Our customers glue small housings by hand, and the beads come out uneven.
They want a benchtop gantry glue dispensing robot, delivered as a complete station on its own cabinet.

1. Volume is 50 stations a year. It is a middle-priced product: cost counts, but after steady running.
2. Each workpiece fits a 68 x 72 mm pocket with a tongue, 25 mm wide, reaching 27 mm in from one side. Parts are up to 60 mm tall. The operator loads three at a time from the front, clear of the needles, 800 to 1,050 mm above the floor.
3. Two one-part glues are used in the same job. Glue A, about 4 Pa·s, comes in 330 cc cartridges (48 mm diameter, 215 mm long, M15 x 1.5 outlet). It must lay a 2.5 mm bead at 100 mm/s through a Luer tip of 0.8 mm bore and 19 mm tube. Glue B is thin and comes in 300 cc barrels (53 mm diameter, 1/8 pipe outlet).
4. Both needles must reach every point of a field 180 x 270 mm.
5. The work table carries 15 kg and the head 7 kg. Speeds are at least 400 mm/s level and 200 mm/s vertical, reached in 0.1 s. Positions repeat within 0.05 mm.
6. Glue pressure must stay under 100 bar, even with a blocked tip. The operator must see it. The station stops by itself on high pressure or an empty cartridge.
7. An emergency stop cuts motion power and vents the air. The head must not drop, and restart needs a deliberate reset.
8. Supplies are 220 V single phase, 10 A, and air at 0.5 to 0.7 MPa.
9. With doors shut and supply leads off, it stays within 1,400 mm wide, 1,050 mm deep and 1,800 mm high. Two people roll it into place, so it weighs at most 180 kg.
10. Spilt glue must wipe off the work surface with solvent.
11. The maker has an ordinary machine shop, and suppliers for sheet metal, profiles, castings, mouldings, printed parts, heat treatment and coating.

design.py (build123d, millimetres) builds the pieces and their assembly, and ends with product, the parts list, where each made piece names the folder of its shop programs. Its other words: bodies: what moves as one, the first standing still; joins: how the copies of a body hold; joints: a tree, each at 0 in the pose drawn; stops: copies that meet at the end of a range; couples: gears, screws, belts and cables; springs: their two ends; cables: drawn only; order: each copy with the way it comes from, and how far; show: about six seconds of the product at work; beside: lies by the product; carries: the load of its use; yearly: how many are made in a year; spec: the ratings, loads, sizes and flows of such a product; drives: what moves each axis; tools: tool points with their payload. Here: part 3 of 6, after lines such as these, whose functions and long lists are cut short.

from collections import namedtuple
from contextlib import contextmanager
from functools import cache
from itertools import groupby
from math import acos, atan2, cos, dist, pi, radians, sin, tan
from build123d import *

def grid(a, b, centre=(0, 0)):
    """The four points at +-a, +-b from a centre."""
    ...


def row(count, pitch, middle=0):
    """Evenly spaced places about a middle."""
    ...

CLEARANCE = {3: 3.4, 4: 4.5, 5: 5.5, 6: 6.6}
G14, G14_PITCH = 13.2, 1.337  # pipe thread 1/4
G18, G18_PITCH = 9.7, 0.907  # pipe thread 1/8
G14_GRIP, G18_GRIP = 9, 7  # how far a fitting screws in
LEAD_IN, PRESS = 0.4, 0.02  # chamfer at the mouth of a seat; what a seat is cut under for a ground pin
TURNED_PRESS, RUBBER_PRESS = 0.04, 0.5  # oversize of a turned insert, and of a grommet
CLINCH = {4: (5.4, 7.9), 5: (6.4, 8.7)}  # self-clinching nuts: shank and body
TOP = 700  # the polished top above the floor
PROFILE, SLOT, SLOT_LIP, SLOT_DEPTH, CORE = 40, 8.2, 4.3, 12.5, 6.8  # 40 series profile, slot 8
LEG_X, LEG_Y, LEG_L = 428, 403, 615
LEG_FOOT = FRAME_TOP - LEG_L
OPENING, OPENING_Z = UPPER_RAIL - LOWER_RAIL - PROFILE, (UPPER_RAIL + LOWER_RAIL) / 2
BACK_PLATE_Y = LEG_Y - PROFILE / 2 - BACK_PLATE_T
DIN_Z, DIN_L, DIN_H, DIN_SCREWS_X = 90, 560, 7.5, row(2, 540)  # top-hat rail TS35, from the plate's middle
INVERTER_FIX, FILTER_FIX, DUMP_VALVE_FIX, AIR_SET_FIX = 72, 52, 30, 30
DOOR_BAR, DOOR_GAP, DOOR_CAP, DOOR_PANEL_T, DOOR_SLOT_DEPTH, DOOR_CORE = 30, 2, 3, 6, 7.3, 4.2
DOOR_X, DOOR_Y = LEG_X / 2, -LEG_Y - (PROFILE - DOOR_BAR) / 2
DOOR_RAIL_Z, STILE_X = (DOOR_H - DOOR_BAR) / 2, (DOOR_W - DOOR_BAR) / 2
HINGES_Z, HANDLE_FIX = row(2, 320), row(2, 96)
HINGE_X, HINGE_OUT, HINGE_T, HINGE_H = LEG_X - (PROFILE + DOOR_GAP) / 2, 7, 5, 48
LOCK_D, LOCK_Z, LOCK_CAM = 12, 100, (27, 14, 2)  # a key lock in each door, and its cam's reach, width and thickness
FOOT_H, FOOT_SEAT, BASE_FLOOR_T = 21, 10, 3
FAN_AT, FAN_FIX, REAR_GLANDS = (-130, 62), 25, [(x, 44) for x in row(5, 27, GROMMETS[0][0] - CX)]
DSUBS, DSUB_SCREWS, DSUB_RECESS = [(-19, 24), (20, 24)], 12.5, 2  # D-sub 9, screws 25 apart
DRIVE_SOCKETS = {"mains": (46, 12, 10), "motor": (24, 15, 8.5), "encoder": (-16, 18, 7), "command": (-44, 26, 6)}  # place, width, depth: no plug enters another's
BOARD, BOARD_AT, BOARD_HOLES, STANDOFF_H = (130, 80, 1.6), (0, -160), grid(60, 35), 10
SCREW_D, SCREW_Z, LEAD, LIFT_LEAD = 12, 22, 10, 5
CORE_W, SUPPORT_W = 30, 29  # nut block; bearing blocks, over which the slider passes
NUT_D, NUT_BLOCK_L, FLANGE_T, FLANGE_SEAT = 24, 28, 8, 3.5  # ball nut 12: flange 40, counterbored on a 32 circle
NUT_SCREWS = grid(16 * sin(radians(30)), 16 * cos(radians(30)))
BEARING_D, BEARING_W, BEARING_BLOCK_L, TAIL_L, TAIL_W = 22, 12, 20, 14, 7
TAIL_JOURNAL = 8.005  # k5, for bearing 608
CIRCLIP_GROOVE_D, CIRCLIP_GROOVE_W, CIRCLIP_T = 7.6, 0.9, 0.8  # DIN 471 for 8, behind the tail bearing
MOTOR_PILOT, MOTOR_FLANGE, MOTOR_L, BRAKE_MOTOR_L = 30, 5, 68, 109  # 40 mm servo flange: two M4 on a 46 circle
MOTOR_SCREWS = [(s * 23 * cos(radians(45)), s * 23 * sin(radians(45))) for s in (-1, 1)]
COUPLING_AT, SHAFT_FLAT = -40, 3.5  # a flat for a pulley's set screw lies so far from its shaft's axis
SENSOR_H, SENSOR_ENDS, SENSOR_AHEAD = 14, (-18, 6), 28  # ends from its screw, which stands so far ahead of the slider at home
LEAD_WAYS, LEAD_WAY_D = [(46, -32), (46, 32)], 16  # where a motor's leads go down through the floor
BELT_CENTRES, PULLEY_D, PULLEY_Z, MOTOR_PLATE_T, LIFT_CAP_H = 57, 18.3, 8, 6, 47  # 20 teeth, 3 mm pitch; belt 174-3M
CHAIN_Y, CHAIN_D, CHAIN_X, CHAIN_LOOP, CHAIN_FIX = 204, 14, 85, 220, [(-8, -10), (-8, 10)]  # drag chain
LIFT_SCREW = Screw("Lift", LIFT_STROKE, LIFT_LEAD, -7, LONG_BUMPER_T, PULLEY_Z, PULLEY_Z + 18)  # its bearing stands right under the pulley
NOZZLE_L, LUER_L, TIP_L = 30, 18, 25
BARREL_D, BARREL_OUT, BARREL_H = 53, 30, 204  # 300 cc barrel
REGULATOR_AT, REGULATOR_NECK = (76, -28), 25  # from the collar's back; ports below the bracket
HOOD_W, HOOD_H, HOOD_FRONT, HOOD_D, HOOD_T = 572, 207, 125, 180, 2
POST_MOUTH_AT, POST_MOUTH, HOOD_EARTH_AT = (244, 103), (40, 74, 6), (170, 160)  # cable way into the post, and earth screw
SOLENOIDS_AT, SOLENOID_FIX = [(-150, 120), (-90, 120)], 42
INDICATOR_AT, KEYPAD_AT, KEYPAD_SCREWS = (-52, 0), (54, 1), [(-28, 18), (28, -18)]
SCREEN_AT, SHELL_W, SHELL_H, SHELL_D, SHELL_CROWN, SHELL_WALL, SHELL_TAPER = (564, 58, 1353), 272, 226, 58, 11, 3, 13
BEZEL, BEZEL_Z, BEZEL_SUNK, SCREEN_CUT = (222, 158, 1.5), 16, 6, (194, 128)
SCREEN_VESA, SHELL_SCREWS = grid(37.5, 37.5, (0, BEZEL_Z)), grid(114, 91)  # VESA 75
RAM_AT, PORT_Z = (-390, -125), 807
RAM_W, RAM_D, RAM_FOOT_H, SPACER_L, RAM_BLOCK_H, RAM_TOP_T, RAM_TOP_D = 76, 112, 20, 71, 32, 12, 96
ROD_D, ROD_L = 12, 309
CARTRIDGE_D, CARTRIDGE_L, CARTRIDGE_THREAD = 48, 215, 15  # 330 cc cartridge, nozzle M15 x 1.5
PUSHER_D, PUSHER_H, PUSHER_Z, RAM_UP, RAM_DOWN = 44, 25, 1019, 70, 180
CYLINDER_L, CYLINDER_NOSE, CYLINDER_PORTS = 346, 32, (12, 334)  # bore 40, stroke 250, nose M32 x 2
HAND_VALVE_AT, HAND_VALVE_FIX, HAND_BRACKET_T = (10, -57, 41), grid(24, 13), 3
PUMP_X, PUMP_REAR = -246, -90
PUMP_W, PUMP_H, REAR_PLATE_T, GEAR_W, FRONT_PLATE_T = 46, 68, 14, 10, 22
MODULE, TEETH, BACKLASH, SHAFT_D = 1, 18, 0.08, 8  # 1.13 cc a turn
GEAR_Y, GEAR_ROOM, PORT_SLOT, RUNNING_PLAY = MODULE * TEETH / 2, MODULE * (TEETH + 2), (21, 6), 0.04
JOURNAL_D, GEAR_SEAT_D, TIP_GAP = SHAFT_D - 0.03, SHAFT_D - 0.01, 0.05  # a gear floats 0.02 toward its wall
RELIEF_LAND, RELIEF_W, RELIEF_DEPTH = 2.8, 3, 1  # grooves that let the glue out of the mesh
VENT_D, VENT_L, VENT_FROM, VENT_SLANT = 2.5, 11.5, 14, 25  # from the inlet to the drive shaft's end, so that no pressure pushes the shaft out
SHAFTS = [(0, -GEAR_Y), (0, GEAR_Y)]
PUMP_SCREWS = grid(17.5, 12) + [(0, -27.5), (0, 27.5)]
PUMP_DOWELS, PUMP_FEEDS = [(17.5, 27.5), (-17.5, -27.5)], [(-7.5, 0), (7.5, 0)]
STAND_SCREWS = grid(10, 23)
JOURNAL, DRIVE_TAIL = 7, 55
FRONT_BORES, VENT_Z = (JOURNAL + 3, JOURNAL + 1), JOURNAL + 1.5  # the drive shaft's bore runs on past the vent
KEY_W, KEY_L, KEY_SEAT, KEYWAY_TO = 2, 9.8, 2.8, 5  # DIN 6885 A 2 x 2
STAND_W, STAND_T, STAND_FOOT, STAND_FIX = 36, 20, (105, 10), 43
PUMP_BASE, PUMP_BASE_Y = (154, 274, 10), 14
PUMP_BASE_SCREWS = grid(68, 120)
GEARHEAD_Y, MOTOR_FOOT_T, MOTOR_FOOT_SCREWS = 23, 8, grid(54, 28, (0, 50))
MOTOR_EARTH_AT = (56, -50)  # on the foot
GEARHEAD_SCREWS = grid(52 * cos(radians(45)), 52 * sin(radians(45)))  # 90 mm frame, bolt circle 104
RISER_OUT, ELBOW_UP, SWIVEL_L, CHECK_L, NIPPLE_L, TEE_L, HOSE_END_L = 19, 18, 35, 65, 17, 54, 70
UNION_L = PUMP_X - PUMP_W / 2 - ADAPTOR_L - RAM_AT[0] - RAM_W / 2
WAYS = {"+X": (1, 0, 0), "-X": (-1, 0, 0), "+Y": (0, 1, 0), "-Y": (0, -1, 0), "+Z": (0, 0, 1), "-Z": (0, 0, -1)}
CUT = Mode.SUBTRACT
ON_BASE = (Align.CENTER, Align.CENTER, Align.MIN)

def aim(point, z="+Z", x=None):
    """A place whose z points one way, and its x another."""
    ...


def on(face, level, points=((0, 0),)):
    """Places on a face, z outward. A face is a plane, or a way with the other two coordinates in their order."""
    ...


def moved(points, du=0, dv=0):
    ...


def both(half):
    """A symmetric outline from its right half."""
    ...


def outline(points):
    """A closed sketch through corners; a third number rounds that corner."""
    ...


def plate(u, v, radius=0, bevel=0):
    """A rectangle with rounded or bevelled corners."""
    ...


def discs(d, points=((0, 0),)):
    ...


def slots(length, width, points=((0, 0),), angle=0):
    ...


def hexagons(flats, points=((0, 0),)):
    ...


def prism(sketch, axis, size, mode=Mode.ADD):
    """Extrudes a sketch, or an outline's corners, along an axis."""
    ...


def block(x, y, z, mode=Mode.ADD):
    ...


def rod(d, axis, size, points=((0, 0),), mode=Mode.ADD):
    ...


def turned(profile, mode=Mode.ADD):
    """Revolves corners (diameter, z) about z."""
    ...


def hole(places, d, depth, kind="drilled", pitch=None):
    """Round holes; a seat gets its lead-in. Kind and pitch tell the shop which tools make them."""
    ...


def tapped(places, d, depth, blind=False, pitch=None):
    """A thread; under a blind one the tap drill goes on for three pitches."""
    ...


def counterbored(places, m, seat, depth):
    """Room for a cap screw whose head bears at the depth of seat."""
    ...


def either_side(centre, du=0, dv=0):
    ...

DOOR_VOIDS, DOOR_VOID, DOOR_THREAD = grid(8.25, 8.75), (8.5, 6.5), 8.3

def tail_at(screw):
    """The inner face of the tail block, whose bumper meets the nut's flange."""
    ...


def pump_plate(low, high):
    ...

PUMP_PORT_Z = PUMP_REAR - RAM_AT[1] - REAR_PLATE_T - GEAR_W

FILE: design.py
@cache
def make_pump_front_plate(stock=0):
    t = FRONT_PLATE_T
    with BuildPart() as front:
        pump_plate(-stock, t)
        reach = PUMP_FEEDS[1][0] - RELIEF_LAND / 2
        prism(slots(reach, RELIEF_W, either_side((0, 0), du=(RELIEF_LAND + reach) / 2)), "Z", (-stock, RELIEF_DEPTH), CUT)
        counterbored(on("+Z", t, PUMP_SCREWS), 4, 4.5, t + stock)
        hole(on("+Z", t, [(0, 3), (-13, -19), (13, -19)]), 3, 3)
        hole(on("-Z", -stock, PUMP_DOWELS), 4, t + stock, "reamed")
        for shaft, depth in zip(SHAFTS, FRONT_BORES):
            hole(on("-Z", 0, [shaft]), SHAFT_D - 2 * stock, depth, "reamed")
        hole(on("-Z", -stock, PUMP_FEEDS), 5, PUMP_PORT_Z + stock)
        tapped(on("+X", PUMP_W / 2, [(0, PUMP_PORT_Z)]) + on("-X", -PUMP_W / 2, [(0, PUMP_PORT_Z)]), G14, G14_GRIP + 2, blind=True, pitch=G14_PITCH)
        hole([Pos(*SHAFTS[0], VENT_Z) * Rot(0, 0, -VENT_SLANT) * aim((-VENT_FROM, 0, 0), "-X")], VENT_D, VENT_L)
    return front.part


def involute_outline():
    """Spur teeth of 20 degrees, the first on x."""
    pitch = MODULE * TEETH / 2
    base, tip, root = pitch * cos(radians(20)), pitch + MODULE - TIP_GAP, pitch - 1.25 * MODULE
    roll = lambda r: tan(acos(base / r)) - acos(base / r)
    half = lambda r: (pi * MODULE / 2 - BACKLASH) / (2 * pitch) + roll(pitch) - roll(max(r, base))
    polar = lambda r, a: (r * cos(a), r * sin(a))
    radii, step = [base + (tip - base) * k / 4 for k in range(5)], 2 * pi / TEETH
    with BuildSketch() as teeth:
        with BuildLine():
            for a in (k * step for k in range(TEETH)):
                for s in (-1, 1):
                    Line(polar(root, a + s * half(base)), polar(base, a + s * half(base)))
                    Spline(*[polar(r, a + s * half(r)) for r in radii])
                ThreePointArc(polar(tip, a - half(tip)), polar(tip, a), polar(tip, a + half(tip)))
                ThreePointArc(polar(root, a + half(base)), polar(root, a + step / 2), polar(root, a + step - half(base)))
        make_face()
    return teeth.sketch


@cache
def make_pump_gear():
    width = (RUNNING_PLAY / 2, GEAR_W - RUNNING_PLAY / 2)
    with BuildPart() as gear:
        prism(involute_outline(), "Z", width)
        rod(SHAFT_D, "Z", width, mode=CUT)
        block((0, KEYWAY_TO), KEY_W, width, CUT)
    return gear.part


def pump_shaft(low, stock):
    """About the gear's rear face."""
    d, high, edge = JOURNAL_D + 2 * stock, GEAR_W + JOURNAL, 0.6 + stock
    turned([(0, low), (d - 2 * edge, low), (d, low + edge), (d, high - edge), (d - 2 * edge, high), (0, high)])
    rod(GEAR_SEAT_D, "Z", (0, GEAR_W))
    prism(slots(KEY_L, KEY_W, [(0, GEAR_W / 2)], 90), "X", (KEY_SEAT, SHAFT_D), CUT)


@cache
def make_drive_shaft(stock=0):
    with BuildPart() as shaft:
        pump_shaft(-REAR_PLATE_T - DRIVE_TAIL, stock)
    return shaft.part


@cache
def make_idler_shaft(stock=0):
    with BuildPart() as shaft:
        pump_shaft(-JOURNAL, stock)
    return shaft.part


STAND_H = PORT_Z - TOP - PUMP_BASE[2]  # from its foot to the pump's middle
STAND_FEET = either_side((0, -STAND_T / 2), du=STAND_FIX)


@cache
def make_pump_stand():
    """Carries the pump, and is the gland of its seal."""
    w, foot = STAND_W / 2, STAND_FOOT[1] - STAND_H
    with BuildPart() as stand:
        prism(both([(STAND_FOOT[0] / 2, -STAND_H), (STAND_FOOT[0] / 2, foot), (w, foot, 4.5), (w, PUMP_H / 2)]), "Z", (-STAND_T, 0))
        hole(on("-Z", -STAND_T, SHAFTS[:1]), 11, STAND_T)
        counterbored(on("-Z", -STAND_T, STAND_SCREWS), 4, 6.5, STAND_T)
        hole(on("-Y", -STAND_H, STAND_FEET), CLEARANCE[6], STAND_FOOT[1])
        hole(on("+Y", PUMP_H / 2, either_side((0, -STAND_T / 2), du=11)), 4, 6)
    return stand.part


@cache
def make_pump_base():
    w, length, t = PUMP_BASE
    with BuildPart() as base:
        prism(plate(w, length, bevel=2), "Z", (0, t))
        hole(on("+Z", t, PUMP_BASE_SCREWS), CLEARANCE[5], t)
        tapped(on("+Z", t, [(x, PUMP_REAR - z - PUMP_BASE_Y) for x, z in STAND_FEET]), 6, t)
        tapped(on("+Z", t, moved(MOTOR_FOOT_SCREWS, 0, GEARHEAD_Y - PUMP_BASE_Y)), 5, t)
    return base.part


@cache
def make_io_board():
    w, h, t = BOARD
    with BuildPart() as board:
        prism(plate(w, h), "Z", (0, t))
        hole(on("+Z", t, BOARD_HOLES), 3.2, t)
    return board.part


# ================================================================ standard parts; z = 0 is the face that bears on the work
def shank(d, length):
    return [(0, -length), (d - 0.8, -length), (d, 0.4 - length), (d, 0)]


@cache
def make_cap_screw(m, length):
    head, key = {3: (5.5, 2.5), 4: (7, 3), 5: (8.5, 4), 6: (10, 5)}[m]
    with BuildPart() as screw:
        turned([*shank(m, length), (head, 0), (head, 0.9 * m), (0.9 * head, m), (0, m)])
        prism(hexagons(key), "Z", (0.45 * m, m), CUT)
    return screw.part


@cache
def make_button_screw(m, length):
    head, high, key = {3: (5.7, 1.65, 2), 4: (7.6, 2.2, 2.5), 5: (9.5, 2.75, 3), 6: (10.5, 3.3, 4), 8: (14, 4.4, 5)}[m]
    with BuildPart() as screw:
        turned([*shank(m, length), (head, 0), (head, 0.15 * high), (0.8 * head, 0.65 * high), (0.45 * head, high), (0, high)])
        prism(hexagons(key), "Z", (0.35 * high, high), CUT)
    return screw.part


@cache
def make_serrated_screw():
    """M4 x 10; the teeth under its flange bite through paint and anodising, and bond the pieces."""
    with BuildPart() as screw:
        turned([*shank(4, 10), (9.4, 0), (9.4, 0.8), (7.2, 0.8), (6, 1.6), (3.4, 2.2), (0, 2.2)])
        prism(hexagons(2.5), "Z", (0.8, 2.2), CUT)
    return screw.part


@cache
def make_tapping_screw(length):
    with BuildPart() as screw:
        turned([(0, -length), (0.7, -length), (3.5, 2.8 - length), (3.5, 0), (6.6, 0), (6.6, 1.6), (4.5, 2.9), (0, 2.9)])
        for size in ((3.6, 0.8), (0.8, 3.6)):
            block(*size, (1.3, 2.9), CUT)
    return screw.part


@cache
def make_set_screw(m, length):
    with BuildPart() as screw:
        turned([*shank(m, length), (0, 0)])
        prism(hexagons(m / 2), "Z", (-m / 2, 0), CUT)
    return screw.part


@cache
def make_nut(d, flats, high):
    with BuildPart() as nut:
        prism(hexagons(flats), "Z", (0, high))
        rod(d, "Z", (0, high), mode=CUT)
    return nut.part


@cache
def make_clinch_nut(m):
    shank_d, body = CLINCH[m]
    with BuildPart() as nut:
        turned([(m, -0.9), (shank_d, -0.9), (shank_d, 0), (body, 0), (body, 2), (m, 2)])
    return nut.part


@cache
def make_ring(bore, outside, high):
    """A washer, a bearing's ring, a bumper, a seal, a standoff."""
    with BuildPart() as ring:
        turned([(bore, 0), (outside, 0), (outside, high), (bore, high)])
    return ring.part


@cache
def make_dowel(d, length):
    with BuildPart() as dowel:
        turned([(0, 0), (d - 0.8, 0), (d, 0.4), (d, length - 0.4), (d - 0.8, length), (0, length)])
    return dowel.part


@cache
def make_o_ring(bore, cord):
    with BuildPart() as ring:
        Torus((bore + cord) / 2, cord / 2)
    return ring.part


@cache
def make_key():
    with BuildPart() as key:
        prism(slots(KEY_L, KEY_W, angle=90), "X", (0, KEY_W))
    return key.part

# ================================================================ bought fittings of the cabinet
T_NUT = (-SLOT_LIP - 5, -2)


@cache
def make_t_nut():
    """Slides along x in a slot 8, below the profile's face."""
    with BuildPart() as nut:
        prism(both([(7, T_NUT[0]), (8, T_NUT[0] + 1), (8, -SLOT_LIP), (4, -SLOT_LIP), (4, T_NUT[1])]), "X", 18)
        rod(5, "Z", T_NUT, mode=CUT)
    return nut.part


@cache
def make_slot_strip(length):
    """Its two barbed legs snap behind the slot's lips."""
    w, lip = SLOT / 2, -SLOT_LIP
    with BuildPart() as strip:
        prism(both([(w, -0.3), (w, lip), (w + 0.4, lip), (w - 0.4, lip - 2), (w - 0.8, lip - 2), (w - 0.8, -1.2)]), "X", length)
    return strip.part


@cache
def make_caster():
    h = LEG_FOOT
    with BuildPart() as caster:
        turned([(0, 18), (10, 18), (10, 0), (52, 0), (52, -8), (46, -12), (46, -40), (24, -40), (24, 14 - h), (44, 12 - h), (46, -h), (0, -h)])
        block((0, 52), 34, (-46, -8))
        rod(42, "Y", 20, [(42, 25 - h)])
        prism(hexagons(38), "Z", (-52, -45))
    return caster.part


@cache
def make_stile_cap():
    with BuildPart() as cap:
        prism(plate(DOOR_BAR, DOOR_BAR, 1), "Z", (0, DOOR_CAP))
        for at in DOOR_VOIDS:
            prism(Pos(*at) * plate(*[size + 2 * PRESS for size in DOOR_VOID]), "Z", (-6, 0))
    return cap.part


HINGE_FIX = (LEG_X - HINGE_X, HINGE_X - DOOR_X - STILE_X)


def hinge_leaf(hand, fix):
    block((hand * 6.5, hand * 29), (HINGE_OUT - HINGE_T, HINGE_OUT), HINGE_H)
    rod(5.5, "Y", 2 * HINGE_OUT, [(hand * fix, 0)], CUT)


@cache
def make_frame_leaf():
    with BuildPart() as leaf:
        hinge_leaf(1, HINGE_FIX[0])
        for s in (-1, 1):
            rod(12, "Z", (s * 12.1, s * 24))
            block((0, 7), (HINGE_OUT - HINGE_T, 6), (s * 12.1, s * 24))
        rod(5, "Z", HINGE_H)
    return leaf.part


@cache
def make_door_leaf():
    with BuildPart() as leaf:
        hinge_leaf(-1, HINGE_FIX[1])
        rod(12, "Z", 24)
        block((-7, 0), (HINGE_OUT - HINGE_T, 6), 24)
        rod(5.1, "Z", 24, mode=CUT)
    return leaf.part


@cache
def make_handle():
    end = HANDLE_FIX[1]
    with BuildPart() as handle:
        prism(both([(end - 18, 22, 4), (end - 18, 0), (end + 9, 0), (end + 9, 5), (end - 8, 5), (end - 8, 32, 10)]), "Y", 18)
        rod(5.5, "Z", (0, 5), [(x, 0) for x in HANDLE_FIX], CUT)
    return handle.part


STRIKE_T, STRIKE_X = 1, DOOR_X - STILE_X


@cache
def make_catch():
    """Behind the centre post, a magnet for each door."""
    with BuildPart() as catch:
        block(2 * STRIKE_X + 20, 24, (0, 6))
        for s in (-1, 1):
            block((s * (STRIKE_X - 10), s * (STRIKE_X + 10)), 24, (DOOR_BAR - PROFILE + STRIKE_T, 0))
        rod(5.5, "Z", (0, 6), mode=CUT)
    return catch.part


@cache
def make_strike():
    with BuildPart() as strike:
        prism(plate(22, 36, 2), "Z", (0, STRIKE_T))
    return strike.part


LOCK_L, LOCK_SQUARE = PROFILE + 0.3, 6  # from the door's face to the cam, which turns behind the centre post


@cache
def make_lock_body():
    with BuildPart() as body:
        turned([(8.1, 2 - LOCK_L), (LOCK_D, 2 - LOCK_L), (LOCK_D, 0), (16, 0), (15, 2), (8.1, 2)])
    return body.part


@cache
def make_lock_plug():
    end = -LOCK_L - LOCK_CAM[2] + 0.2
    with BuildPart() as plug:
        turned([(0, -LOCK_L), (11, -LOCK_L), (11, 1.9 - LOCK_L), (8, 1.9 - LOCK_L), (8, 2.1), (10, 2.1), (10, 3), (0, 3)])
        block(LOCK_SQUARE, LOCK_SQUARE, (end, -LOCK_L))
        block(5, 1.2, (-12, 3), CUT)  # keyway
        hole(on("-Z", end), 4, 10)
    return plug.part


@cache
def make_lock_cam():
    reach, w, t = LOCK_CAM
    with BuildPart() as cam:
        prism(plate((-w / 2, reach), w, 4), "Z", (-t, 0))
        block(LOCK_SQUARE + 0.05, LOCK_SQUARE + 0.05, (-t, 0), CUT)
    return cam.part


@cache
def make_grommet(d, depth):
    """In thin sheet it has a second lip behind."""
    behind = [(d - 2.5, -depth - 1.5), (d - 1, -depth - 1.5), (d + 1.5, -depth)] if depth <= 4 else [(d - 2.5, -depth)]
    with BuildPart() as grommet:
        turned([*behind, (d + RUBBER_PRESS, -depth), (d + RUBBER_PRESS, 0), (d + 4, 0), (d + 4, 1), (d - 1.5, 1.5), (d - 2.5, 1)])
    return grommet.part


@cache
def make_edge_trim():
    """A rubber channel round the mouth of the post."""
    w, h, r = POST_MOUTH
    grown = lambda by: plate(w + 2 * by, h + 2 * by, r + by)
    with BuildPart() as trim:
        prism(grown(RUBBER_PRESS / 2), "Z", (-HOOD_T, 0))
        prism(grown(2), "Z", (0, 1.2))
        prism(grown(-1.25), "Z", (-HOOD_T, 1.2), CUT)
    return trim.part


GLAND_THREAD = 13


@cache
def make_gland():
    with BuildPart() as gland:
        turned([*shank(16, GLAND_THREAD), (19, 0), (19, 17), (14, 22), (0, 22)])
        prism(hexagons(20), "Z", (0, 5))
        prism(hexagons(19), "Z", (8, 16))
        rod(9, "Z", 50, mode=CUT)
    return gland.part


@cache
def make_din_rail():
    with BuildPart() as rail:
        prism(both([(13.5, 0), (13.5, DIN_H - 1), (17.5, DIN_H - 1), (17.5, DIN_H), (12.5, DIN_H), (12.5, 1)]), "X", DIN_L)
        rod(4.5, "Z", (0, 1), [(x, 0) for x in DIN_SCREWS_X], CUT)
    return rail.part


DIN_ENTRY = 20  # the wires go in this far from the rail


@cache
def make_din_unit(w, h, d):
    """Switchgear that clips on a TS35 rail, with a terminal step at top and bottom."""
    with BuildPart() as unit:
        prism(both([(h / 2, -3.5), (h / 2, 0.65 * d), (22, 0.65 * d), (22, d)]), "X", w)
        prism(both([(15, -3.5), (15, -1), (17.5, -1), (17.5, 0)]), "X", w, CUT)
        rod(4, "Z", (0.65 * d - 4, 0.65 * d), [(x, s * (h / 2 - 7)) for s in (-1, 1) for x in row(int(w // 11), 10)], CUT)
    return unit.part


SOCKET_DEPTH, PLUG_OUT = 7, 4


def keyed(w, d, grow=0):
    """A plug's outline; two bevelled corners let it in one way only."""
    x, y = w / 2 + grow, d / 2 + grow
    return both([(x, -y), (x, y - 2), (x - 2, y)])


DRIVE_PLUGS = {"mains": "Drive mains plug", "motor": "Drive plug", "encoder": "Drive encoder plug", "command": "Drive command plug"}


@cache
def make_drive_plug(socket):
    _, w, d = DRIVE_SOCKETS[socket]
    with BuildPart() as plug:
        prism(keyed(w, d, PRESS), "Z", (-SOCKET_DEPTH, 0))
        prism(plate(w + 3, d + 3, 1), "Z", (0, PLUG_OUT))
    return plug.part


@cache
def make_footed_unit(w, length, h, fix, fins=0, sockets=()):
    """An electric unit with a screw tab at each end of x, and sockets or a terminal trough on top; some have cooling fins down one side."""
    with BuildPart() as unit:
        prism(plate(length, w, 2), "Z", (0, h))
        block(2 * fix + 10, min(w, 30), (0, 2))
        rod(4.5, "Z", (0, 2), [(-fix, 0), (fix, 0)], CUT)
        for x in row(fins, 8):
            block((x - 2.5, x + 2.5), (w / 2 - 9, w / 2), (6, h), CUT)
        for x, *size in sockets:
            prism(moved(keyed(*size), x, 10 - w / 2), "Z", (h - SOCKET_DEPTH, h), CUT)
        if not sockets:
            block(length - 12, (5 - w / 2, 15 - w / 2), (h - 3, h), CUT)
    return unit.part


AIR_BODY, AIR_PORT_H = (42, 40, 46), 25
AIR_OUTLETS = on("+Y", AIR_BODY[1] / 2, [(x, AIR_PORT_H) for x in row(4, 12, 46)])


def air_body(fix):
    """A unit of the air supply on its wall bracket; the air passes along x."""
    block(2 * fix + 12, 20, (0, 2))
    rod(4.5, "Z", (0, 2), either_side((0, 0), du=fix), CUT)
    block(*AIR_BODY[:2], (0, AIR_BODY[2]))


@cache
def make_air_set():
    """Filter-regulator: bowl below, knob above, gauge in front."""
    with BuildPart() as unit:
        air_body(AIR_SET_FIX)
        rod(36, "Y", (-95, -20), [(0, AIR_PORT_H)])
        rod(30, "Y", (20, 62), [(0, AIR_PORT_H)])
        rod(40, "Z", (46, 66))
    return unit.part


@cache
def make_dump_valve():
    """Feeds its four outlets while its coil is on, and empties them through its silencer when it is off."""
    with BuildPart() as valve:
        air_body(DUMP_VALVE_FIX)
        prism(plate(30, 30, 3), "Z", (46, 80))
        rod(16, "Y", (-55, -20), [(0, AIR_PORT_H)])
        block((21, 72), (6, 20), (15, 35))
        hole(AIR_OUTLETS, 6, 10)
    return valve.part


# ================================================================ bought parts of the base
@cache
def make_foot():
    with BuildPart() as foot:
        turned([(5.5, 0), (40, 0), (36, FOOT_H), (12, FOOT_H), (12, FOOT_SEAT), (5.5, FOOT_SEAT)])
    return foot.part


@cache
def make_fan():
    with BuildPart() as fan:
        prism(plate(60, 60, 4), "Z", (0, 20))
        rod(57, "Z", (0, 20), mode=CUT)
        rod(26, "Z", (1, 19))
        with PolarLocations(0, 7):
            with Locations(Pos(20.5, 0, 10) * Rot(35, 0, 0)):
                Box(17, 14, 1.2)
        rod(4.3, "Z", (0, 20), grid(FAN_FIX, FAN_FIX), CUT)
    return fan.part


@cache
def make_push_button():
    with BuildPart() as button:
        turned([(0, -30), (14, -30), (14, -12), (16, -12), (16, 0), (18, 0), (18, 6), (15, 6), (15, 10, 1), (0, 10)])
    return button.part


def operator_body():
    """The M22 neck of a panel operator and its contact block."""
    turned([(0, -44), (20, -44), (20, -16), (22, -16), (22, 0), (0, 0)])


@cache
def make_stop_button():
    with BuildPart() as button:
        operator_body()
        turned([(0, 0), (27, 0), (27, 11), (30, 13), (30, 22, 3), (0, 24)])
        with PolarLocations(15.4, 24):
            with Locations((0, 0, 13)):
                Cylinder(0.9, 6, align=ON_BASE, mode=CUT)
    return button.part


@cache
def make_selector():
    with BuildPart() as selector:
        operator_body()
        turned([(0, 0), (29, 0), (29, 5), (26, 8), (20, 8), (20, 13), (0, 13)])
        with Locations(Pos(0, 0, 13) * Rot(0, 0, 45)):
            Box(5, 19, 10, align=ON_BASE)
    return selector.part


@cache
def make_legend_plate():
    with BuildPart() as legend:
        prism(both([(17, -19, 16), (17, 28, 2)]), "Z", (0, 0.8))
        rod(22.3, "Z", (0, 0.8), mode=CUT)
    return legend.part


@cache
def make_round_socket():
    with BuildPart() as socket:
        turned([(0, -22), (22, -22), (22, 0), (24, 0), (24, 9), (29, 9), (29, 27, 2), (6, 27), (6, 30), (0, 30)])
        prism(hexagons(27), "Z", (0, 5))
        with PolarLocations(15, 12):
            with Locations((0, 0, 9)):
                Cylinder(1.4, 14, align=ON_BASE, mode=CUT)
    return socket.part


def d_shell(grow=0):
    return both([(7 + grow, -4 - grow, 2 + grow), (8.5 + grow, 4 + grow, 2 + grow)])


@cache
def make_dsub_socket():
    with BuildPart() as socket:
        prism(plate(31, 12.5, 1), "Z", (0, 1))
        prism(d_shell(), "Z", (1, 7))
        prism(plate(18, 10, 2), "Z", (-14, 0))
        rod(3.2, "Z", (0, 1), either_side((0, 0), du=DSUB_SCREWS), CUT)
        rod(1.2, "Z", (3, 7), [(x, 1.4) for x in row(5, 2.77)] + [(x, -1.4) for x in row(4, 2.77)], CUT)
    return socket.part


@cache
def make_jack_screw():
    with BuildPart() as screw:
        turned([*shank(3, 6), (0, 0)])
        prism(hexagons(4.8), "Z", (0, 5))
        rod(2.6, "Z", (1, 5), mode=CUT)
    return screw.part


@cache
def make_dsub_plug():
    with BuildPart() as plug:
        prism(both([(16, 7), (16, 22), (8, 36), (6, 46)]), "Y", 15)
        prism(d_shell(0.6), "Z", (2, 7))
        prism(d_shell(-PRESS), "Z", (2, 7), CUT)
        rod(5, "Z", (22, 44), either_side((0, 0), du=DSUB_SCREWS + 1))
    return plug.part


# ================================================================ bought parts of the axes
def rail_section(width, height, grow=0):
    w = width / 2 + grow
    return both([(w, 0), (w, height - 6 + grow), (w - 1.5, height - 5 + grow), (w - 1.5, height - 3.5 - grow), (w, height - 2.5 - grow), (w, height + grow)])


@cache
def make_rail(width, height, length, count, pitch, m, seat):
    with BuildPart() as rail:
        prism(rail_section(width, height), "X", length)
        counterbored(on("+Z", height, [(x, 0) for x in row(count, pitch)]), m, height - seat, height)
    return rail.part


@cache
def make_guide_block(rail_w, rail_h, width, under, height, length, fix, m, depth):
    with BuildPart() as runner:
        block(0.7 * length, width, (under, height))
        block(length, width - 1, (under, height - 0.6))  # end caps with wipers
        prism(rail_section(rail_w, rail_h, 0.04), "X", length, CUT)
        rod(m, "Z", (height - depth, height), fix, CUT)
    return runner.part


def set_screw_flats(end):
    """Two flats at right angles on an 8 mm shaft end."""
    block((SHAFT_FLAT, 4), 8, (end - 6, end), CUT)
    block(8, (SHAFT_FLAT, 4), (end - 6, end), CUT)


@cache
def make_ball_screw(screw):
    tail, shoulder, step, end = tail_at(screw) - TAIL_L + TAIL_W + 2, screw.bearing - BEARING_W, screw.step, screw.end
    groove = tail - TAIL_W - CIRCLIP_GROOVE_W
    with BuildPart() as shaft:
        turned([(0, tail - 9), (7.2, tail - 9), (TAIL_JOURNAL, tail - 8.6), (TAIL_JOURNAL, tail), (SCREW_D, tail), (SCREW_D, shoulder), (10, shoulder), (10, step),
                (8, step), (8, end - 0.4), (7.2, end), (0, end)])
        turned([(CIRCLIP_GROOVE_D, groove), (SCREW_D, groove), (SCREW_D, tail - TAIL_W), (CIRCLIP_GROOVE_D, tail - TAIL_W)], CUT)
        if screw is LIFT_SCREW:
            set_screw_flats(end)
    return shaft.part


@cache
def make_circlip():
    t, eyes = (0, CIRCLIP_T), either_side((5, 0), dv=2)
    with BuildPart() as clip:
        rod(10, "Z", t, [(-0.3, 0)])
        rod(3.2, "Z", t, eyes)
        rod(CIRCLIP_GROOVE_D, "Z", t, mode=CUT)
        block((0, 8), 1, t, CUT)
        rod(1.2, "Z", t, eyes, CUT)
    return clip.part


@cache
def make_ball_nut():
    with BuildPart() as nut:
        rod(40, "Z", (-FLANGE_T, 0))
        block(CORE_W, 40, (-FLANGE_T, 0), Mode.INTERSECT)
        turned([(0, 0), (NUT_D - 0.03, 0), (NUT_D - 0.03, 26), (NUT_D - 1, 26.5), (0, 26.5)])
        rod(SCREW_D + 0.06, "Z", 60, mode=CUT)
        counterbored(on("-Z", -FLANGE_T, NUT_SCREWS), 4, FLANGE_T - FLANGE_SEAT, FLANGE_T)
    return nut.part


@cache
def make_lock_nut():
    with BuildPart() as nut:
        turned([(10, 0), (14, 0), (14, 4), (18, 4), (18, 9), (10, 9)])
        block(16, 16, (0, 9), Mode.INTERSECT)
    return nut.part


@cache
def make_coupling(d, length, bores):
    """Two clamp hubs with a flexing member between them; the pump's has its slip clutch in the motor's hub."""
    grip, r = 0.42 * length, d / 2
    with BuildPart() as coupling:
        turned([(bores[0], 0), (d, 0), (d, grip), (d - 4, grip), (d - 4, length - grip), (d, length - grip), (d, length), (bores[1], length), (bores[1], length / 2), (bores[0], length / 2 - 0.5)])
        for low in (0, length - 0.3 * length):
            block((0, r), 1, (low, low + 0.3 * length), CUT)
            rod(d / 5, "Y", (3, r), [(0.66 * r, low + 0.15 * length)], CUT)
    return coupling.part


MOTOR_PLUGS, MOTOR_PLUG_L = {"Motor plug": (7, 5), "Encoder plug": (5.5, 6.5)}, 12
MOTOR_SOCKETS = on("-X", -4, [(y, -x) for x, y in LEAD_WAYS])


@cache
def make_motor_plug(name):
    """Slim enough to be drawn through a grommet with its lead."""
    with BuildPart() as plug:
        prism(keyed(*MOTOR_PLUGS[name], PRESS), "Z", (-SOCKET_DEPTH, 0))
        rod(10, "Z", (0, MOTOR_PLUG_L))
    return plug.part


@cache
def make_servo(length):
    """The short motor has a socket on each side; the one with a brake has flying leads."""
    with BuildPart() as motor:
        prism(plate(40, 40, 1), "Z", (-MOTOR_FLANGE, 0))
        prism(plate(40, 40, bevel=13), "Z", (18 - length, -MOTOR_FLANGE))
        prism(plate(38, 38, bevel=12), "Z", (-length, 18 - length))  # encoder
        rod(MOTOR_PILOT - 0.02, "Z", (0, 2.5))
        rod(4.3, "Z", (-MOTOR_FLANGE, 0), MOTOR_SCREWS, CUT)
        rod(8.1, "Z", (-50, 3), mode=CUT)
        rod(20.4, "Z", (-42.2, -9.8), mode=CUT)
        if length == MOTOR_L:
            for place, size in zip(MOTOR_SOCKETS, MOTOR_PLUGS.values()):
                x, y, z = place.position
                block((x, x + 11), (y / 2, y * 1.2), (z - 7, z + 7))
                extrude(place * outline(keyed(*size)), SOCKET_DEPTH, dir=WAYS["+X"], mode=CUT)
    return motor.part


@cache
def make_servo_rotor(flats=False):
    with BuildPart() as rotor:
        rod(8, "Z", (-49, 25))
        rod(20, "Z", (-42, -10))
        if flats:
            set_screw_flats(25)
    return rotor.part


PULLEY_SET_SCREWS = on("+X", 8, [(0, 15)]) + on("+Y", 8, [(0, 15)])


@cache
def make_pulley():
    with BuildPart() as pulley:
        turned([(8, 0), (22, 0), (22, 1), (PULLEY_D, 1), (PULLEY_D, 11), (22, 11), (22, 12), (16, 12), (16, 18), (8, 18)])
        with PolarLocations(PULLEY_D / 2 - 0.2, 20):
            with Locations((0, 0, 1)):
                Cylinder(0.9, 10, align=ON_BASE, mode=CUT)
        hole(PULLEY_SET_SCREWS, 3, 8)
    return pulley.part


@cache
def make_belt():
    with BuildPart() as belt:
        for d, mode in ((PULLEY_D + 2.6, Mode.ADD), (PULLEY_D, CUT)):
            prism(slots(BELT_CENTRES + d, d, [(0, BELT_CENTRES / 2)], 90), "Z", (0, 9), mode)
    return belt.part


@cache
def make_home_sensor():
    with BuildPart() as sensor:
        block(SENSOR_ENDS, 8, (0, SENSOR_H))
        rod(3.2, "Z", (0, SENSOR_H), mode=CUT)
    return sensor.part


CHAIN_END_H = 20


@cache
def make_chain_end():
    """The chain leaves toward +x."""
    with BuildPart() as end:
        block((-14, 22), 30, (0, 2))
        block((0, 22), 30, (0, CHAIN_END_H))
        block((0, 22), 24, (2, CHAIN_END_H - 1.5), CUT)
        rod(4.5, "Z", (0, 2), CHAIN_FIX, CUT)
    return end.part


# ================================================================ air and glue fittings: the male thread points to -z
def spigot_of(d):
    return G14_GRIP if d == G14 else G18_GRIP if d == G18 else 4


def stack(thread, steps, bore, socket=None):
    """A straight fitting: steps are (length, diameter), negative across the flats of a hexagon."""
    z = 0
    turned([*shank(thread, spigot_of(thread)), (0, 0)])
    for length, d in steps:
        prism(discs(d) if d > 0 else hexagons(-d), "Z", (z, z + length))
        z += length
    rod(bore, "Z", (-10, z), mode=CUT)
    if socket:
        rod(socket, "Z", (z - spigot_of(socket) - 1, z), mode=CUT)


@cache
def make_fitting(thread, steps, bore, socket=None):
    with BuildPart() as fitting:
        stack(thread, steps, bore, socket)
    return fitting.part


def double_ended(thread, steps, bore):
    stack(thread, (*steps, (spigot_of(thread), thread)), bore)


@cache
def make_union():
    with BuildPart() as union:
        double_ended(G14, ((3, 15), (11, -19), (8, 22), (14, -24), (8, 21), (UNION_L - 47, -19), (3, 15)), 8)
    return union.part


HEX_NIPPLE_L = 11


@cache
def make_hex_nipple():
    with BuildPart() as nipple:
        double_ended(G18, ((3, 11), (HEX_NIPPLE_L - 6, -13), (3, 11)), 4)
    return nipple.part


def elbow(low, corner, d, reach, bore):
    """Up to the corner, then out along x."""
    rod(d - 1, "Z", (low, corner))
    with Locations((0, 0, corner)):
        Sphere(d / 2 - 0.2)
    rod(d, "X", (0, reach), [(0, corner)])
    rod(bore, "Z", (-10, corner + 1), mode=CUT)
    rod(bore - 0.5, "X", (0, reach), [(0, corner)], CUT)


AIR_CORNER, AIR_REACH, SMALL_CORNER = 15, 20, 8


@cache
def make_air_elbow():
    with BuildPart() as body:
        elbow(6, AIR_CORNER, 12, AIR_REACH - 3, 4)
        rod(13, "X", (AIR_REACH - 3, AIR_REACH), [(0, AIR_CORNER)])
        rod(6, "X", (7, AIR_REACH), [(0, AIR_CORNER)], CUT)
    return body.part


@cache
def make_small_elbow():
    with BuildPart() as body:
        turned([*shank(5, 3), (8, 0), (8, 2), (0, 2)])
        elbow(2, SMALL_CORNER, 10.5, 14, 2.5)
        rod(12, "X", (14, 17), [(0, SMALL_CORNER)])
        rod(6, "X", (6, 17), [(0, SMALL_CORNER)], CUT)
    return body.part


@cache
def make_pipe_elbow(thread, corner, flats, reach, socket):
    with BuildPart() as body:
        turned([*shank(thread, spigot_of(thread)), (thread + 1, 0), (thread + 1, corner), (0, corner)])
        prism(plate((-flats / 2, flats / 2), (corner - flats / 2, corner + flats / 2), 4), "Y", flats)
        prism(hexagons(flats + 1, [(0, corner)]), "X", (flats / 2 - 4, reach))
        rod(thread / 2, "Z", (-10, corner + 2), mode=CUT)
        rod(thread / 2 - 1, "X", (0, reach), [(0, corner)], CUT)
        rod(socket, "X", (reach - spigot_of(socket) - 1, reach), [(0, corner)], CUT)
    return body.part


TEE_BRANCH = (18, 28)


@cache
def make_tee():
    with BuildPart() as tee:
        rod(19, "X", (0, TEE_BRANCH[0]), [(0, TEE_BRANCH[1])])
        stack(G14, ((12, 20), (30, -20), (TEE_L - 42, 20)), 7, G14)
        rod(6, "X", (0, TEE_BRANCH[0]), [(0, TEE_BRANCH[1])], CUT)
        rod(G14, "X", (TEE_BRANCH[0] - G14_GRIP - 1, TEE_BRANCH[0]), [(0, TEE_BRANCH[1])], CUT)
    return tee.part


TRANSMITTER_L = 50


@cache
def make_transmitter():
    with BuildPart() as sensor:
        turned([*shank(G14, G14_GRIP), (24, 0), (24, TRANSMITTER_L), (0, TRANSMITTER_L)])
        prism(hexagons(24), "Z", (0, 10))
    return sensor.part


@cache
def make_din_plug():
    with BuildPart() as plug:
        prism(plate(28, 28, 3), "Z", (0, 28))
        rod(19, "X", (14, 36), [(0, 14)])
        prism(hexagons(18, [(0, 14)]), "X", (36, 54))
    return plug.part


@cache
def make_silencer():
    with BuildPart() as silencer:
        turned([*shank(G18, G18_GRIP), (12, 0), (12, 5), (9, 5), (7, 28, 2), (0, 28)])
    return silencer.part


BALL_AT, BALL_VALVE_L, BLEED_CORNER, BLEED_REACH = 42, 64, 10, 25


@cache
def make_ball_valve():
    with BuildPart() as valve:
        rod(13, "X", (0, 17), [(0, BALL_AT)])
        stack(G14, ((8, -17), (12, 14), (12, -18), (20, 20), (BALL_VALVE_L - 52, -18)), 7, G14)
        rod(8.1, "X", (0, 17), [(0, BALL_AT)], CUT)
        with Locations((0, 0, BALL_AT)):
            Sphere(7.05, mode=CUT)
    return valve.part


@cache
def make_ball_lever():
    """Stem and lever, shut: the lever lies across the pipe, along x."""
    with BuildPart() as lever:
        Sphere(7)
        rod(8, "Z", (0, 22))
        prism(hexagons(10), "Z", (22, 26))
        prism([(-8, 20), (16, 20), (28, 31), (72, 33), (72, 37), (27, 35), (15, 22), (-8, 22)], "Y", 13)
        rod(7, "X", 16, mode=CUT)
    return lever.part


@cache
def make_bleed_cup():
    with BuildPart() as cup:
        turned([(0, 0), (56, 0), (56, 66), (53, 66), (53, 2), (0, 2)])
    return cup.part


REGULATOR_W, GAUGE_PORT, GAUGE_L = 36, 17, 30


@cache
def make_regulator():
    neck = REGULATOR_NECK
    with BuildPart() as regulator:
        prism(plate(REGULATOR_W, 2 * GAUGE_PORT, 6), "Z", (-18, 14))
        turned([(0, 14), (34, 14), (34, neck), (30, neck), (30, neck + 10), (27, neck + 10), (26, neck + 39, 3), (0, neck + 39)])
        with PolarLocations(14, 10):
            with Locations((0, 0, neck + 14)):
                Cylinder(1.6, 26, align=ON_BASE, mode=CUT)
        rod(4, "X", REGULATOR_W, mode=CUT)
        hole(on("+X", REGULATOR_W / 2) + on("-X", -REGULATOR_W / 2) + on("-Y", -GAUGE_PORT), G18, G18_GRIP + 1)
    return regulator.part


@cache
def make_gauge():
    with BuildPart() as gauge:
        turned([*shank(G18, G18_GRIP), (12, 0), (12, 8), (41, 8, 2), (41, GAUGE_L - 7), (43, GAUGE_L - 7), (43, GAUGE_L, 1), (38, GAUGE_L), (38, GAUGE_L - 4), (0, GAUGE_L - 4)])
    return gauge.part


@cache
def make_gauge_dial():
    with BuildPart() as dial:
        rod(38, "Z", (0, 1))
        with PolarLocations(15.5, 11, start_angle=-45, angular_range=270, endpoint=True):
            with Locations((0, 0, 1)):
                Box(4, 0.7, 0.6, mode=CUT)
    return dial.part


@cache
def make_gauge_pointer():
    with BuildPart() as pointer:
        rod(4, "Z", (0, 1.4))
        prism([(-7, -1.2), (16, -0.3), (16, 0.3), (-7, 1.2)], "Z", (0.6, 1.2))
    return pointer.part


HAND_BODY, HAND_PORT_Z, HAND_HUB = (62, 32), 14, 48
HAND_PORTS = [p for s, k in (("+", 1), ("-", -1)) for axis in "XY" for p in on(s + axis, k * HAND_BODY[0] / 2, [(0, HAND_PORT_Z)])]


@cache
def make_hand_valve():
    w, h = HAND_BODY
    with BuildPart() as valve:
        prism(plate(w, w, 4), "Z", (0, h))
        turned([(0, h), (54, h), (52, h + 5), (45, h + 6), (42, HAND_HUB - 3, 3), (30, HAND_HUB), (0, HAND_HUB)])
        block(w, 36, (h, h + 2.5))
        rod(8, "Z", (h, h + 3), grid(25, 25))
        prism(hexagons(3, grid(25, 25)), "Z", (h + 1, h + 3), CUT)
        rod(6, "Z", (h - 10, h + 8), grid(26, 13), CUT)
        rod(3, "Z", (h - 2, h + 8), either_side((0, 0), du=27.5), CUT)
        rod(8.1, "Z", (20, HAND_HUB), mode=CUT)
        hole(on("-Z", 0, HAND_VALVE_FIX), 5, 9)
        hole(HAND_PORTS, G18, G18_GRIP + 1)
    return valve.part


@cache
def make_hand_hub():
    with BuildPart() as hub:
        turned([(0, -27), (8, -27), (8, 0.1), (27, 0.1), (24, 22, 2), (0, 22)])
        rod(7, "X", (-14, -3), [(0, 11)], CUT)
    return hub.part


@cache
def make_hand_grip():
    with BuildPart() as grip:
        turned([(7, 0), (12, 0), (16, 34, 20), (14, 44, 3), (0, 44), (0, 15), (7, 15)])
    return grip.part


PISTON_L, CYLINDER_BORE = 56, (20, 326)


@cache
def make_cylinder():
    with BuildPart() as cylinder:
        turned([(16.1, -RAM_TOP_T), (CYLINDER_NOSE, -RAM_TOP_T), (CYLINDER_NOSE, 0), (44, 0), (44, CYLINDER_L - 24), (0, CYLINDER_L - 24), (0, CYLINDER_BORE[0]), (16.1, CYLINDER_BORE[0])])
        prism(plate(46, 46, bevel=12), "Z", (0, 28))
        rod(40, "Z", (CYLINDER_BORE[0], CYLINDER_L), mode=CUT)
        rod(16.1, "Z", (0, 28), mode=CUT)
        hole(on("+Y", 23, [(0, CYLINDER_PORTS[0])]), G18, G18_GRIP + 1)
    return cylinder.part


@cache
def make_cylinder_head():
    low = CYLINDER_L - 24
    crests = [p for k in range(5) for p in ((30.5, CYLINDER_L + 2 + 2.4 * k), (32, CYLINDER_L + 3.2 + 2.4 * k))]
    with BuildPart() as head:
        prism(plate(46, 46, bevel=12), "Z", (low, CYLINDER_L))
        turned([(0, CYLINDER_L), (30.5, CYLINDER_L), *crests, (29, CYLINDER_L + 14), (0, CYLINDER_L + 14)])
        rod(40, "Z", (low, CYLINDER_BORE[1]), mode=CUT)
        hole(on("+Y", 23, [(0, CYLINDER_PORTS[1])]), G18, G18_GRIP + 1)
    return head.part


RAM_TOP_Z = TOP + RAM_FOOT_H + SPACER_L + RAM_BLOCK_H + ROD_L + RAM_TOP_T
PISTON_ROD_L = RAM_TOP_Z + CYLINDER_BORE[1] - RAM_UP - PUSHER_Z - PUSHER_H


@cache
def make_piston_rod():
    top = PISTON_ROD_L
    with BuildPart() as piston:
        turned([*shank(14, 13), (16, 0), (16, top - PISTON_L), (39.9, top - PISTON_L), *[p for z in (top - 48, top - 31, top - 14) for p in ((39.9, z), (35, z), (35, z + 6), (39.9, z + 6))], (39.9, top), (0, top)])
    return piston.part


@cache
def make_reed_switch():
    with BuildPart() as switch:
        block((20, 30), 9, (-26, 4))
        rod(44, "Z", 60, mode=CUT)
    return switch.part


@cache
def make_switch_band():
    """Goes round the cylinder and its switch."""
    with BuildPart() as band:
        for grow, mode in ((1, Mode.ADD), (0, CUT)):
            r, a = 22 + grow, radians(52)
            rod(2 * r, "Z", 4, mode=mode)
            prism([(r * cos(a), -r * sin(a)), (30 + grow, -4.5 - grow), (30 + grow, 4.5 + grow), (r * cos(a), r * sin(a))], "Z", 4, mode)
    return band.part


@cache
def make_tie_mount():
    with BuildPart() as mount:
        prism(plate(20, 20, 2), "Z", (0, 1.5))
        block(10, 10, (1.5, 6))
        block(10, 4, (1.5, 3.5), CUT)
    return mount.part


@cache
def make_cable_bush():
    with BuildPart() as bush:
        turned([*shank(9, 9), (10, 0), (10, 12), (0, 12)])
        prism(hexagons(12), "Z", (0, 5))
        rod(6, "Z", 30, mode=CUT)
    return bush.part


@cache
def make_mains_plug():
    """CEE 7/4: pins of 4.8 at 19."""
    with BuildPart() as plug:
        turned([(0, 0), (36, 0), (36, 24, 3), (14, 42), (12, 60), (0, 60)])
        rod(4.8, "Z", (-19, 0), either_side((0, 0), du=9.5))
    return plug.part


@cache
def make_cartridge():
    d = CARTRIDGE_D
    with BuildPart() as cartridge:
        turned([(8, -8), (CARTRIDGE_THREAD, -8), (CARTRIDGE_THREAD, 0), (d, 0, 1), (d, CARTRIDGE_L), (d - 2.4, CARTRIDGE_L), (d - 2.4, 2), (8, 2)])
    return cartridge.part


BARREL_CAP, BARREL_BORE = (BARREL_H - 14, BARREL_H + 6), BARREL_D - 4


@cache
def make_barrel():
    d = BARREL_D
    with BuildPart() as barrel:
        turned([(5, -G18_GRIP), (G18, -G18_GRIP), (G18, 0), (12, 0), (12, 13), (d, 30, 8), (d, BARREL_H), (BARREL_BORE, BARREL_H), (BARREL_BORE, 31, 6), (5, 13)])
        prism(hexagons(14), "Z", (2, 8))
        rod(5, "Z", (2, 8), mode=CUT)
    return barrel.part


@cache
def make_follower():
    d = BARREL_BORE + 2 * PRESS
    with BuildPart() as follower:
        turned([(0, -10), (d, 0), (d, 16), (d - 3, 16), (d - 3, 2), (0, -7.5)])
    return follower.part


@cache
def make_barrel_cap():
    low, high = BARREL_CAP
    with BuildPart() as cap:
        turned([(BARREL_D, low), (BARREL_D + 5, low), (BARREL_D + 5, high, 1.5), (G18, high), (G18, low), (BARREL_BORE, low), (BARREL_BORE, BARREL_H), (BARREL_D, BARREL_H)])
    return cap.part


TUBE_BEND, TUBE_RADIUS, TUBE_GRIP = 18, 60, 11


@cache
def make_short_tube():
    """Rises from an elbow and leans toward +x."""
    a = radians(TUBE_BEND)
    with BuildPart() as tube:
        with BuildLine(Plane.XZ) as path:
            Line((0, -TUBE_GRIP), (0, 4))
            JernArc((0, 4), (0, 1), TUBE_RADIUS, -TUBE_BEND)
            end = (TUBE_RADIUS * (1 - cos(a)), 4 + TUBE_RADIUS * sin(a))
            Line(end, (end[0] + (TUBE_GRIP + 3) * sin(a), end[1] + (TUBE_GRIP + 3) * cos(a)))
        with BuildSketch(Plane.XY.offset(-TUBE_GRIP)):
            Circle(3 + PRESS)
            Circle(2, mode=CUT)
        sweep(path=path.line)
    return tube.part


FINGER_VALVE_L = 53


@cache
def make_finger_valve():
    h = FINGER_VALVE_L
    with BuildPart() as valve:
        turned([(0, 0), (12, 0), (12, 3), (16, 5), (17, h / 2), (16, h - 5), (12, h - 3), (12, h), (0, h)])
        rod(17, "X", (0, 17), [(0, h / 2)])
        prism(slots(34, 7, [(0, h / 2)], 90), "X", (17, 25))
        rod(4, "Z", (0, h), mode=CUT)
        hole(on("-Z", 0) + on("+Z", h), 6, TUBE_GRIP)
    return valve.part


@cache
def make_luer_adaptor():
    with BuildPart() as adaptor:
        turned([*shank(6, 7), (8.5, 0), (8.5, LUER_L), (7, LUER_L), (7, LUER_L - 7), (4, LUER_L - 7), (4, LUER_L + 1), (0, LUER_L + 1)])
        prism(hexagons(11), "Z", (0, 5))
        rod(2, "Z", 60, mode=CUT)
    return adaptor.part


@cache
def make_tip_hub():
    with BuildPart() as hub:
        turned([(4 - PRESS, -6), (6.4, -6), (6, 3), (3.6, 11), (1.3, 11), (1.3, 4), (4 - PRESS, 1)])
    return hub.part


@cache
def make_solenoid_valve():
    with BuildPart() as valve:
        block(2 * SOLENOID_FIX + 10, 22, (0, 2))
        block((-35, 5), 22, (0, 28))
        prism(plate((5, 35), 24, 3), "Z", (0, 34))
        rod(11, "Z", (28, 40), [(x, 0) for x in (-26, -8)])
        rod(4.5, "Z", (0, 2), either_side((0, 0), du=SOLENOID_FIX), CUT)
    return valve.part


# ================================================================ bought pump drive: x across, y up, z along the shaft
DRIVE_H = STAND_H - GEAR_Y
GEAR_MOTOR_L = 222
MOTOR_EARTH = on("+Y", MOTOR_FOOT_T - DRIVE_H, [MOTOR_EARTH_AT])


@cache
def make_gear_motor():
    with BuildPart() as motor:
        prism(plate(90, 90, 7), "Z", (-65, 0))
        prism(plate(90, 90, 9), "Z", (-79, -66))
        turned([(0, 0), (86, 0), (86, -182), (90, -182), (90, -GEAR_MOTOR_L, 10), (0, -GEAR_MOTOR_L)])
        rod(36, "Z", (0, 5))
        prism(plate(34, (40, 58), 3), "Z", (-150, -105))  # terminal box
        rod(15.1, "Z", (-40, 5), mode=CUT)
        rod(30.4, "Z", (-30.2, -9.8), mode=CUT)
        hole(on("+Z", 0, GEARHEAD_SCREWS), 6, 14)
    return motor.part


@cache
def make_gear_motor_shaft():
    with BuildPart() as shaft:
        rod(15, "Z", (-39, 38))
        rod(30, "Z", (-30, -10))
    return shaft.part


@cache
def make_motor_foot():
    t, low = MOTOR_FOOT_T, -DRIVE_H
    with BuildPart() as foot:
        prism(both([(49, low), (49, 45, 8)]), "Z", (0, t))
        prism(plate(126, (-95, t), 8), "Y", (low, low + t))
        for s in (-1, 1):
            prism([(low, 0), (30, 0), (low + t, -90), (low, -90)], "X", (s * 45.5, s * 49))
        rod(62, "Z", (t - 3, t), mode=CUT)
        rod(36.2, "Z", (0, t), mode=CUT)
        rod(6.6, "Z", (0, t), GEARHEAD_SCREWS, CUT)
        rod(5.5, "Y", (low, low + t), [(x, -y) for x, y in MOTOR_FOOT_SCREWS], CUT)
        hole(MOTOR_EARTH, 4, t)
    return foot.part


# ================================================================ bought instruments
@cache
def make_indicator():
    with BuildPart() as indicator:
        prism(plate(72, 36, 2), "Z", (0, 7))
        prism(plate(68, 31.6, 1.5), "Z", (-75, 0))
        block(62, (-7, 14), (6, 7), CUT)
        rod(5, "Z", (7, 8), [(x, -12) for x in row(4, 11, 3)])
    return indicator.part


@cache
def make_indicator_clamp():
    with BuildPart() as clamp:
        block(76, 40, (0, 12))
        prism(plate(68, 31.6, 1.5), "Z", (0, 12), CUT)
    return clamp.part


KEYPAD_KEYS = [(x, y) for y in (1, -11) for x in (-1, 10.5, 22)]

@cache
def make_keypad():
    with BuildPart() as keypad:
        prism(plate(65, 45, 2), "Z", (0, 14))
        prism(plate(28, 18, 2), "Z", (-12, 0))
        rod(21, "Z", (14, 19), [(-19, -4)])
        rod(12, "Z", (19, 22), [(-19, -4)])
        block((-20, 12), (9, 19), (13, 14), CUT)
        rod(9, "Z", (14, 16), KEYPAD_KEYS)
        counterbored(on("+Z", 14, KEYPAD_SCREWS), 3, 5, 14)
    return keypad.part


SCREEN_DEPTH, DISPLAY = SHELL_D - BEZEL_SUNK + BEZEL[2], (154, 86)


@cache
def make_touch_screen():
    with BuildPart() as screen:
        prism(plate(206, 140, 3), "Z", (0, 6))
        chamfer(screen.faces().sort_by(Axis.Z)[-1].edges(), 2)
        block(SCREEN_CUT[0] - 1, SCREEN_CUT[1] - 1, (-36, 0))
        block(92, 92, (-SCREEN_DEPTH, -36))
        block(*DISPLAY, (4, 6), CUT)
        block((-68, -18), (-61, -48), (5, 6), CUT)  # the front port's flap
        hole(on("-Z", -SCREEN_DEPTH, moved(SCREEN_VESA, 0, -BEZEL_Z)), 4, 8)
    return screen.part


@cache
def make_display():
    with BuildPart() as glass:
        block(*DISPLAY, (0, 1))
    return glass.part


# ================================================================ fitting: where each copy stands, what it moves with, and when it goes in
PLACES, BODIES, JOINS, ORDER = {}, {"frame": []}, [], []
bench = {"place": Location(), "body": "frame", "steps": ORDER}


@contextmanager
def within(place=Location(), body=None, steps=None):
    """What is put inside is placed from here, and moves with this body."""
    before = dict(bench)
    bench.update(place=before["place"] * place, body=body or before["body"], steps=before["steps"] if steps is None else steps)
    yield
    bench.update(before)


def point(*p, of=None):
    return [round(v, 3) for v in ((of or bench["place"]) * Pos(*p)).position]


def way(v, of=None):
    return [round(a - b, 4) for a, b in zip(point(*WAYS.get(v, v), of=of), point(0, 0, 0, of=of))]


def step(copies, source, travel, **words):
    """Source is the way the copies come from, or a list of moves from their place outward."""
    move = {"path": [way(v) for v in source]} if isinstance(source, list) else {"from": way(source), "travel": travel} if source else {}
    bench["steps"].append({"put": copies, **move, **words})


def copy_of(name, place=Location(), body=None):
    PLACES.setdefault(name, []).append(bench["place"] * place)
    copy = f"{name}-{len(PLACES[name])}"
    BODIES.setdefault(body or bench["body"], []).append(copy)
    return copy


def put(name, place=Location(), source=None, travel=60, body=None, join=None, **words):
    """One copy in one step; it comes along its own z unless a source is given."""
    copy = copy_of(name, place, body)
    step([copy], None if words.get("in_place") else source or tuple(way("+Z", place)), travel, **words)
    if join:
        JOINS.append([copy, *join])
    return copy


def put_all(name, places, travel=60, join=None):
    """Several copies that come the same way, along their z."""
    copies = [copy_of(name, place) for place in places]
    step(copies, tuple(way("+Z", places[0])), travel)
    JOINS.extend([copy, *join] for copy in copies if join)
    return copies


def put_unit(parts, source="+Z", travel=60):
    """The parts (name, place, body) of one bought unit."""
    copies = [copy_of(*part) for part in parts]
    step(copies, source, travel)
    return copies


def cap_screws(m, length, places):
    return put_all(f"Cap screw M{m}x{length}", places, length + 10)


def button_screws(m, length, places):
    return put_all(f"Button screw M{m}x{length}", places, length + 10)


def serrated_screws(places):
    return put_all("Serrated screw M4x10", places, 20)


def dowels(size, places, pressed_in):
    return put_all("Dowel " + size, places, 30, join=(pressed_in, "press"))


def washed_screws(m, length, face, level, points):
    put_all(f"Washer M{m}", on(face, level, points), 20)
    cap_screws(m, length, on(face, level + {5: 1, 6: 1.6}[m], points))


def clinch_nuts(m, sheet, t, places):
    """Pressed in from behind the sheet, one face after another."""
    for _, face in groupby(places, lambda place: way("+Z", place)):
        put_all(f"Clinch nut M{m}", [place * Pos(0, 0, -t) * Rot(180, 0, 0) for place in face], 5, join=(sheet, "press"))


def tapping_screws(places, length=9.5):
    return put_all(f"Tapping screw 3.5x{length}", places, 20)


@contextmanager
def group(name, source="+Z", travel=100):
    """Built aside, then put in as one."""
    name, steps = f"{name} {next(GROUP_NUMBERS)}", []
    with within(steps=steps):
        yield
    bench["steps"].append({"group": name, "steps": steps})
    step(["@" + name], source, travel)


GROUP_NUMBERS = iter(range(1, 1000))
JOINTS, STOPS, COUPLES, DRIVES, SPRINGS = [], [], [], [], []


def joint(name, kind, parent, child, at, axis, **words):
    JOINTS.append({"name": name, "type": kind, "on": parent, "moves": child, "at": point(*at), "axis": way(axis), **words})


def fit_bar(name, length, t_nuts=()):
    """A frame bar along z with a joint screw in each end; T-nuts are (face, place along the bar)."""
    bar = put(name)
    for face, z in t_nuts:
        put("T-nut", on(face, PROFILE / 2 * (1 if face[0] == "+" else -1), [(0, z)])[0] * Rot(0, 0, 90), "+Z", length / 2 - z + 30)
    for face, s in (("+Z", 1), ("-Z", -1)):
        button_screws(8, 20, on(face, s * (length / 2 + SLOT_LIP)))
    return bar


def fit_gland(face, level, wall, points):
    for place in on(face, level, points):
        put("Cable gland", place)
        put("Gland nut", place * Pos(0, 0, -wall) * Rot(180, 0, 0), travel=20)


EARTHS = {}


def fit_earth(name, place, length=6):
    """The toothed washer lies under the lug, and bites through the coat."""
    with within(place):
        put("Toothed washer", travel=20)
        put("Earth lug", Pos(0, 0, 0.5), travel=20)
        button_screws(4, length, on("+Z", 1.5))
    EARTHS[name] = PLACES["Earth lug"][-1]


BACK_PLATE = aim((0, BACK_PLATE_Y, OPENING_Z), "-Y")
DIN_UNITS = {"Breaker": (215, 36, 84, 68), "Contactor": (150, 45, 78, 84), "Safety relay": (85, 23, 98, 110), "Cabinet supply": (20, 40, 90, 98), "PLC": (-90, 120, 90, 72), "Terminal row": (-210, 62, 56, 42)}  # x, width, height, depth
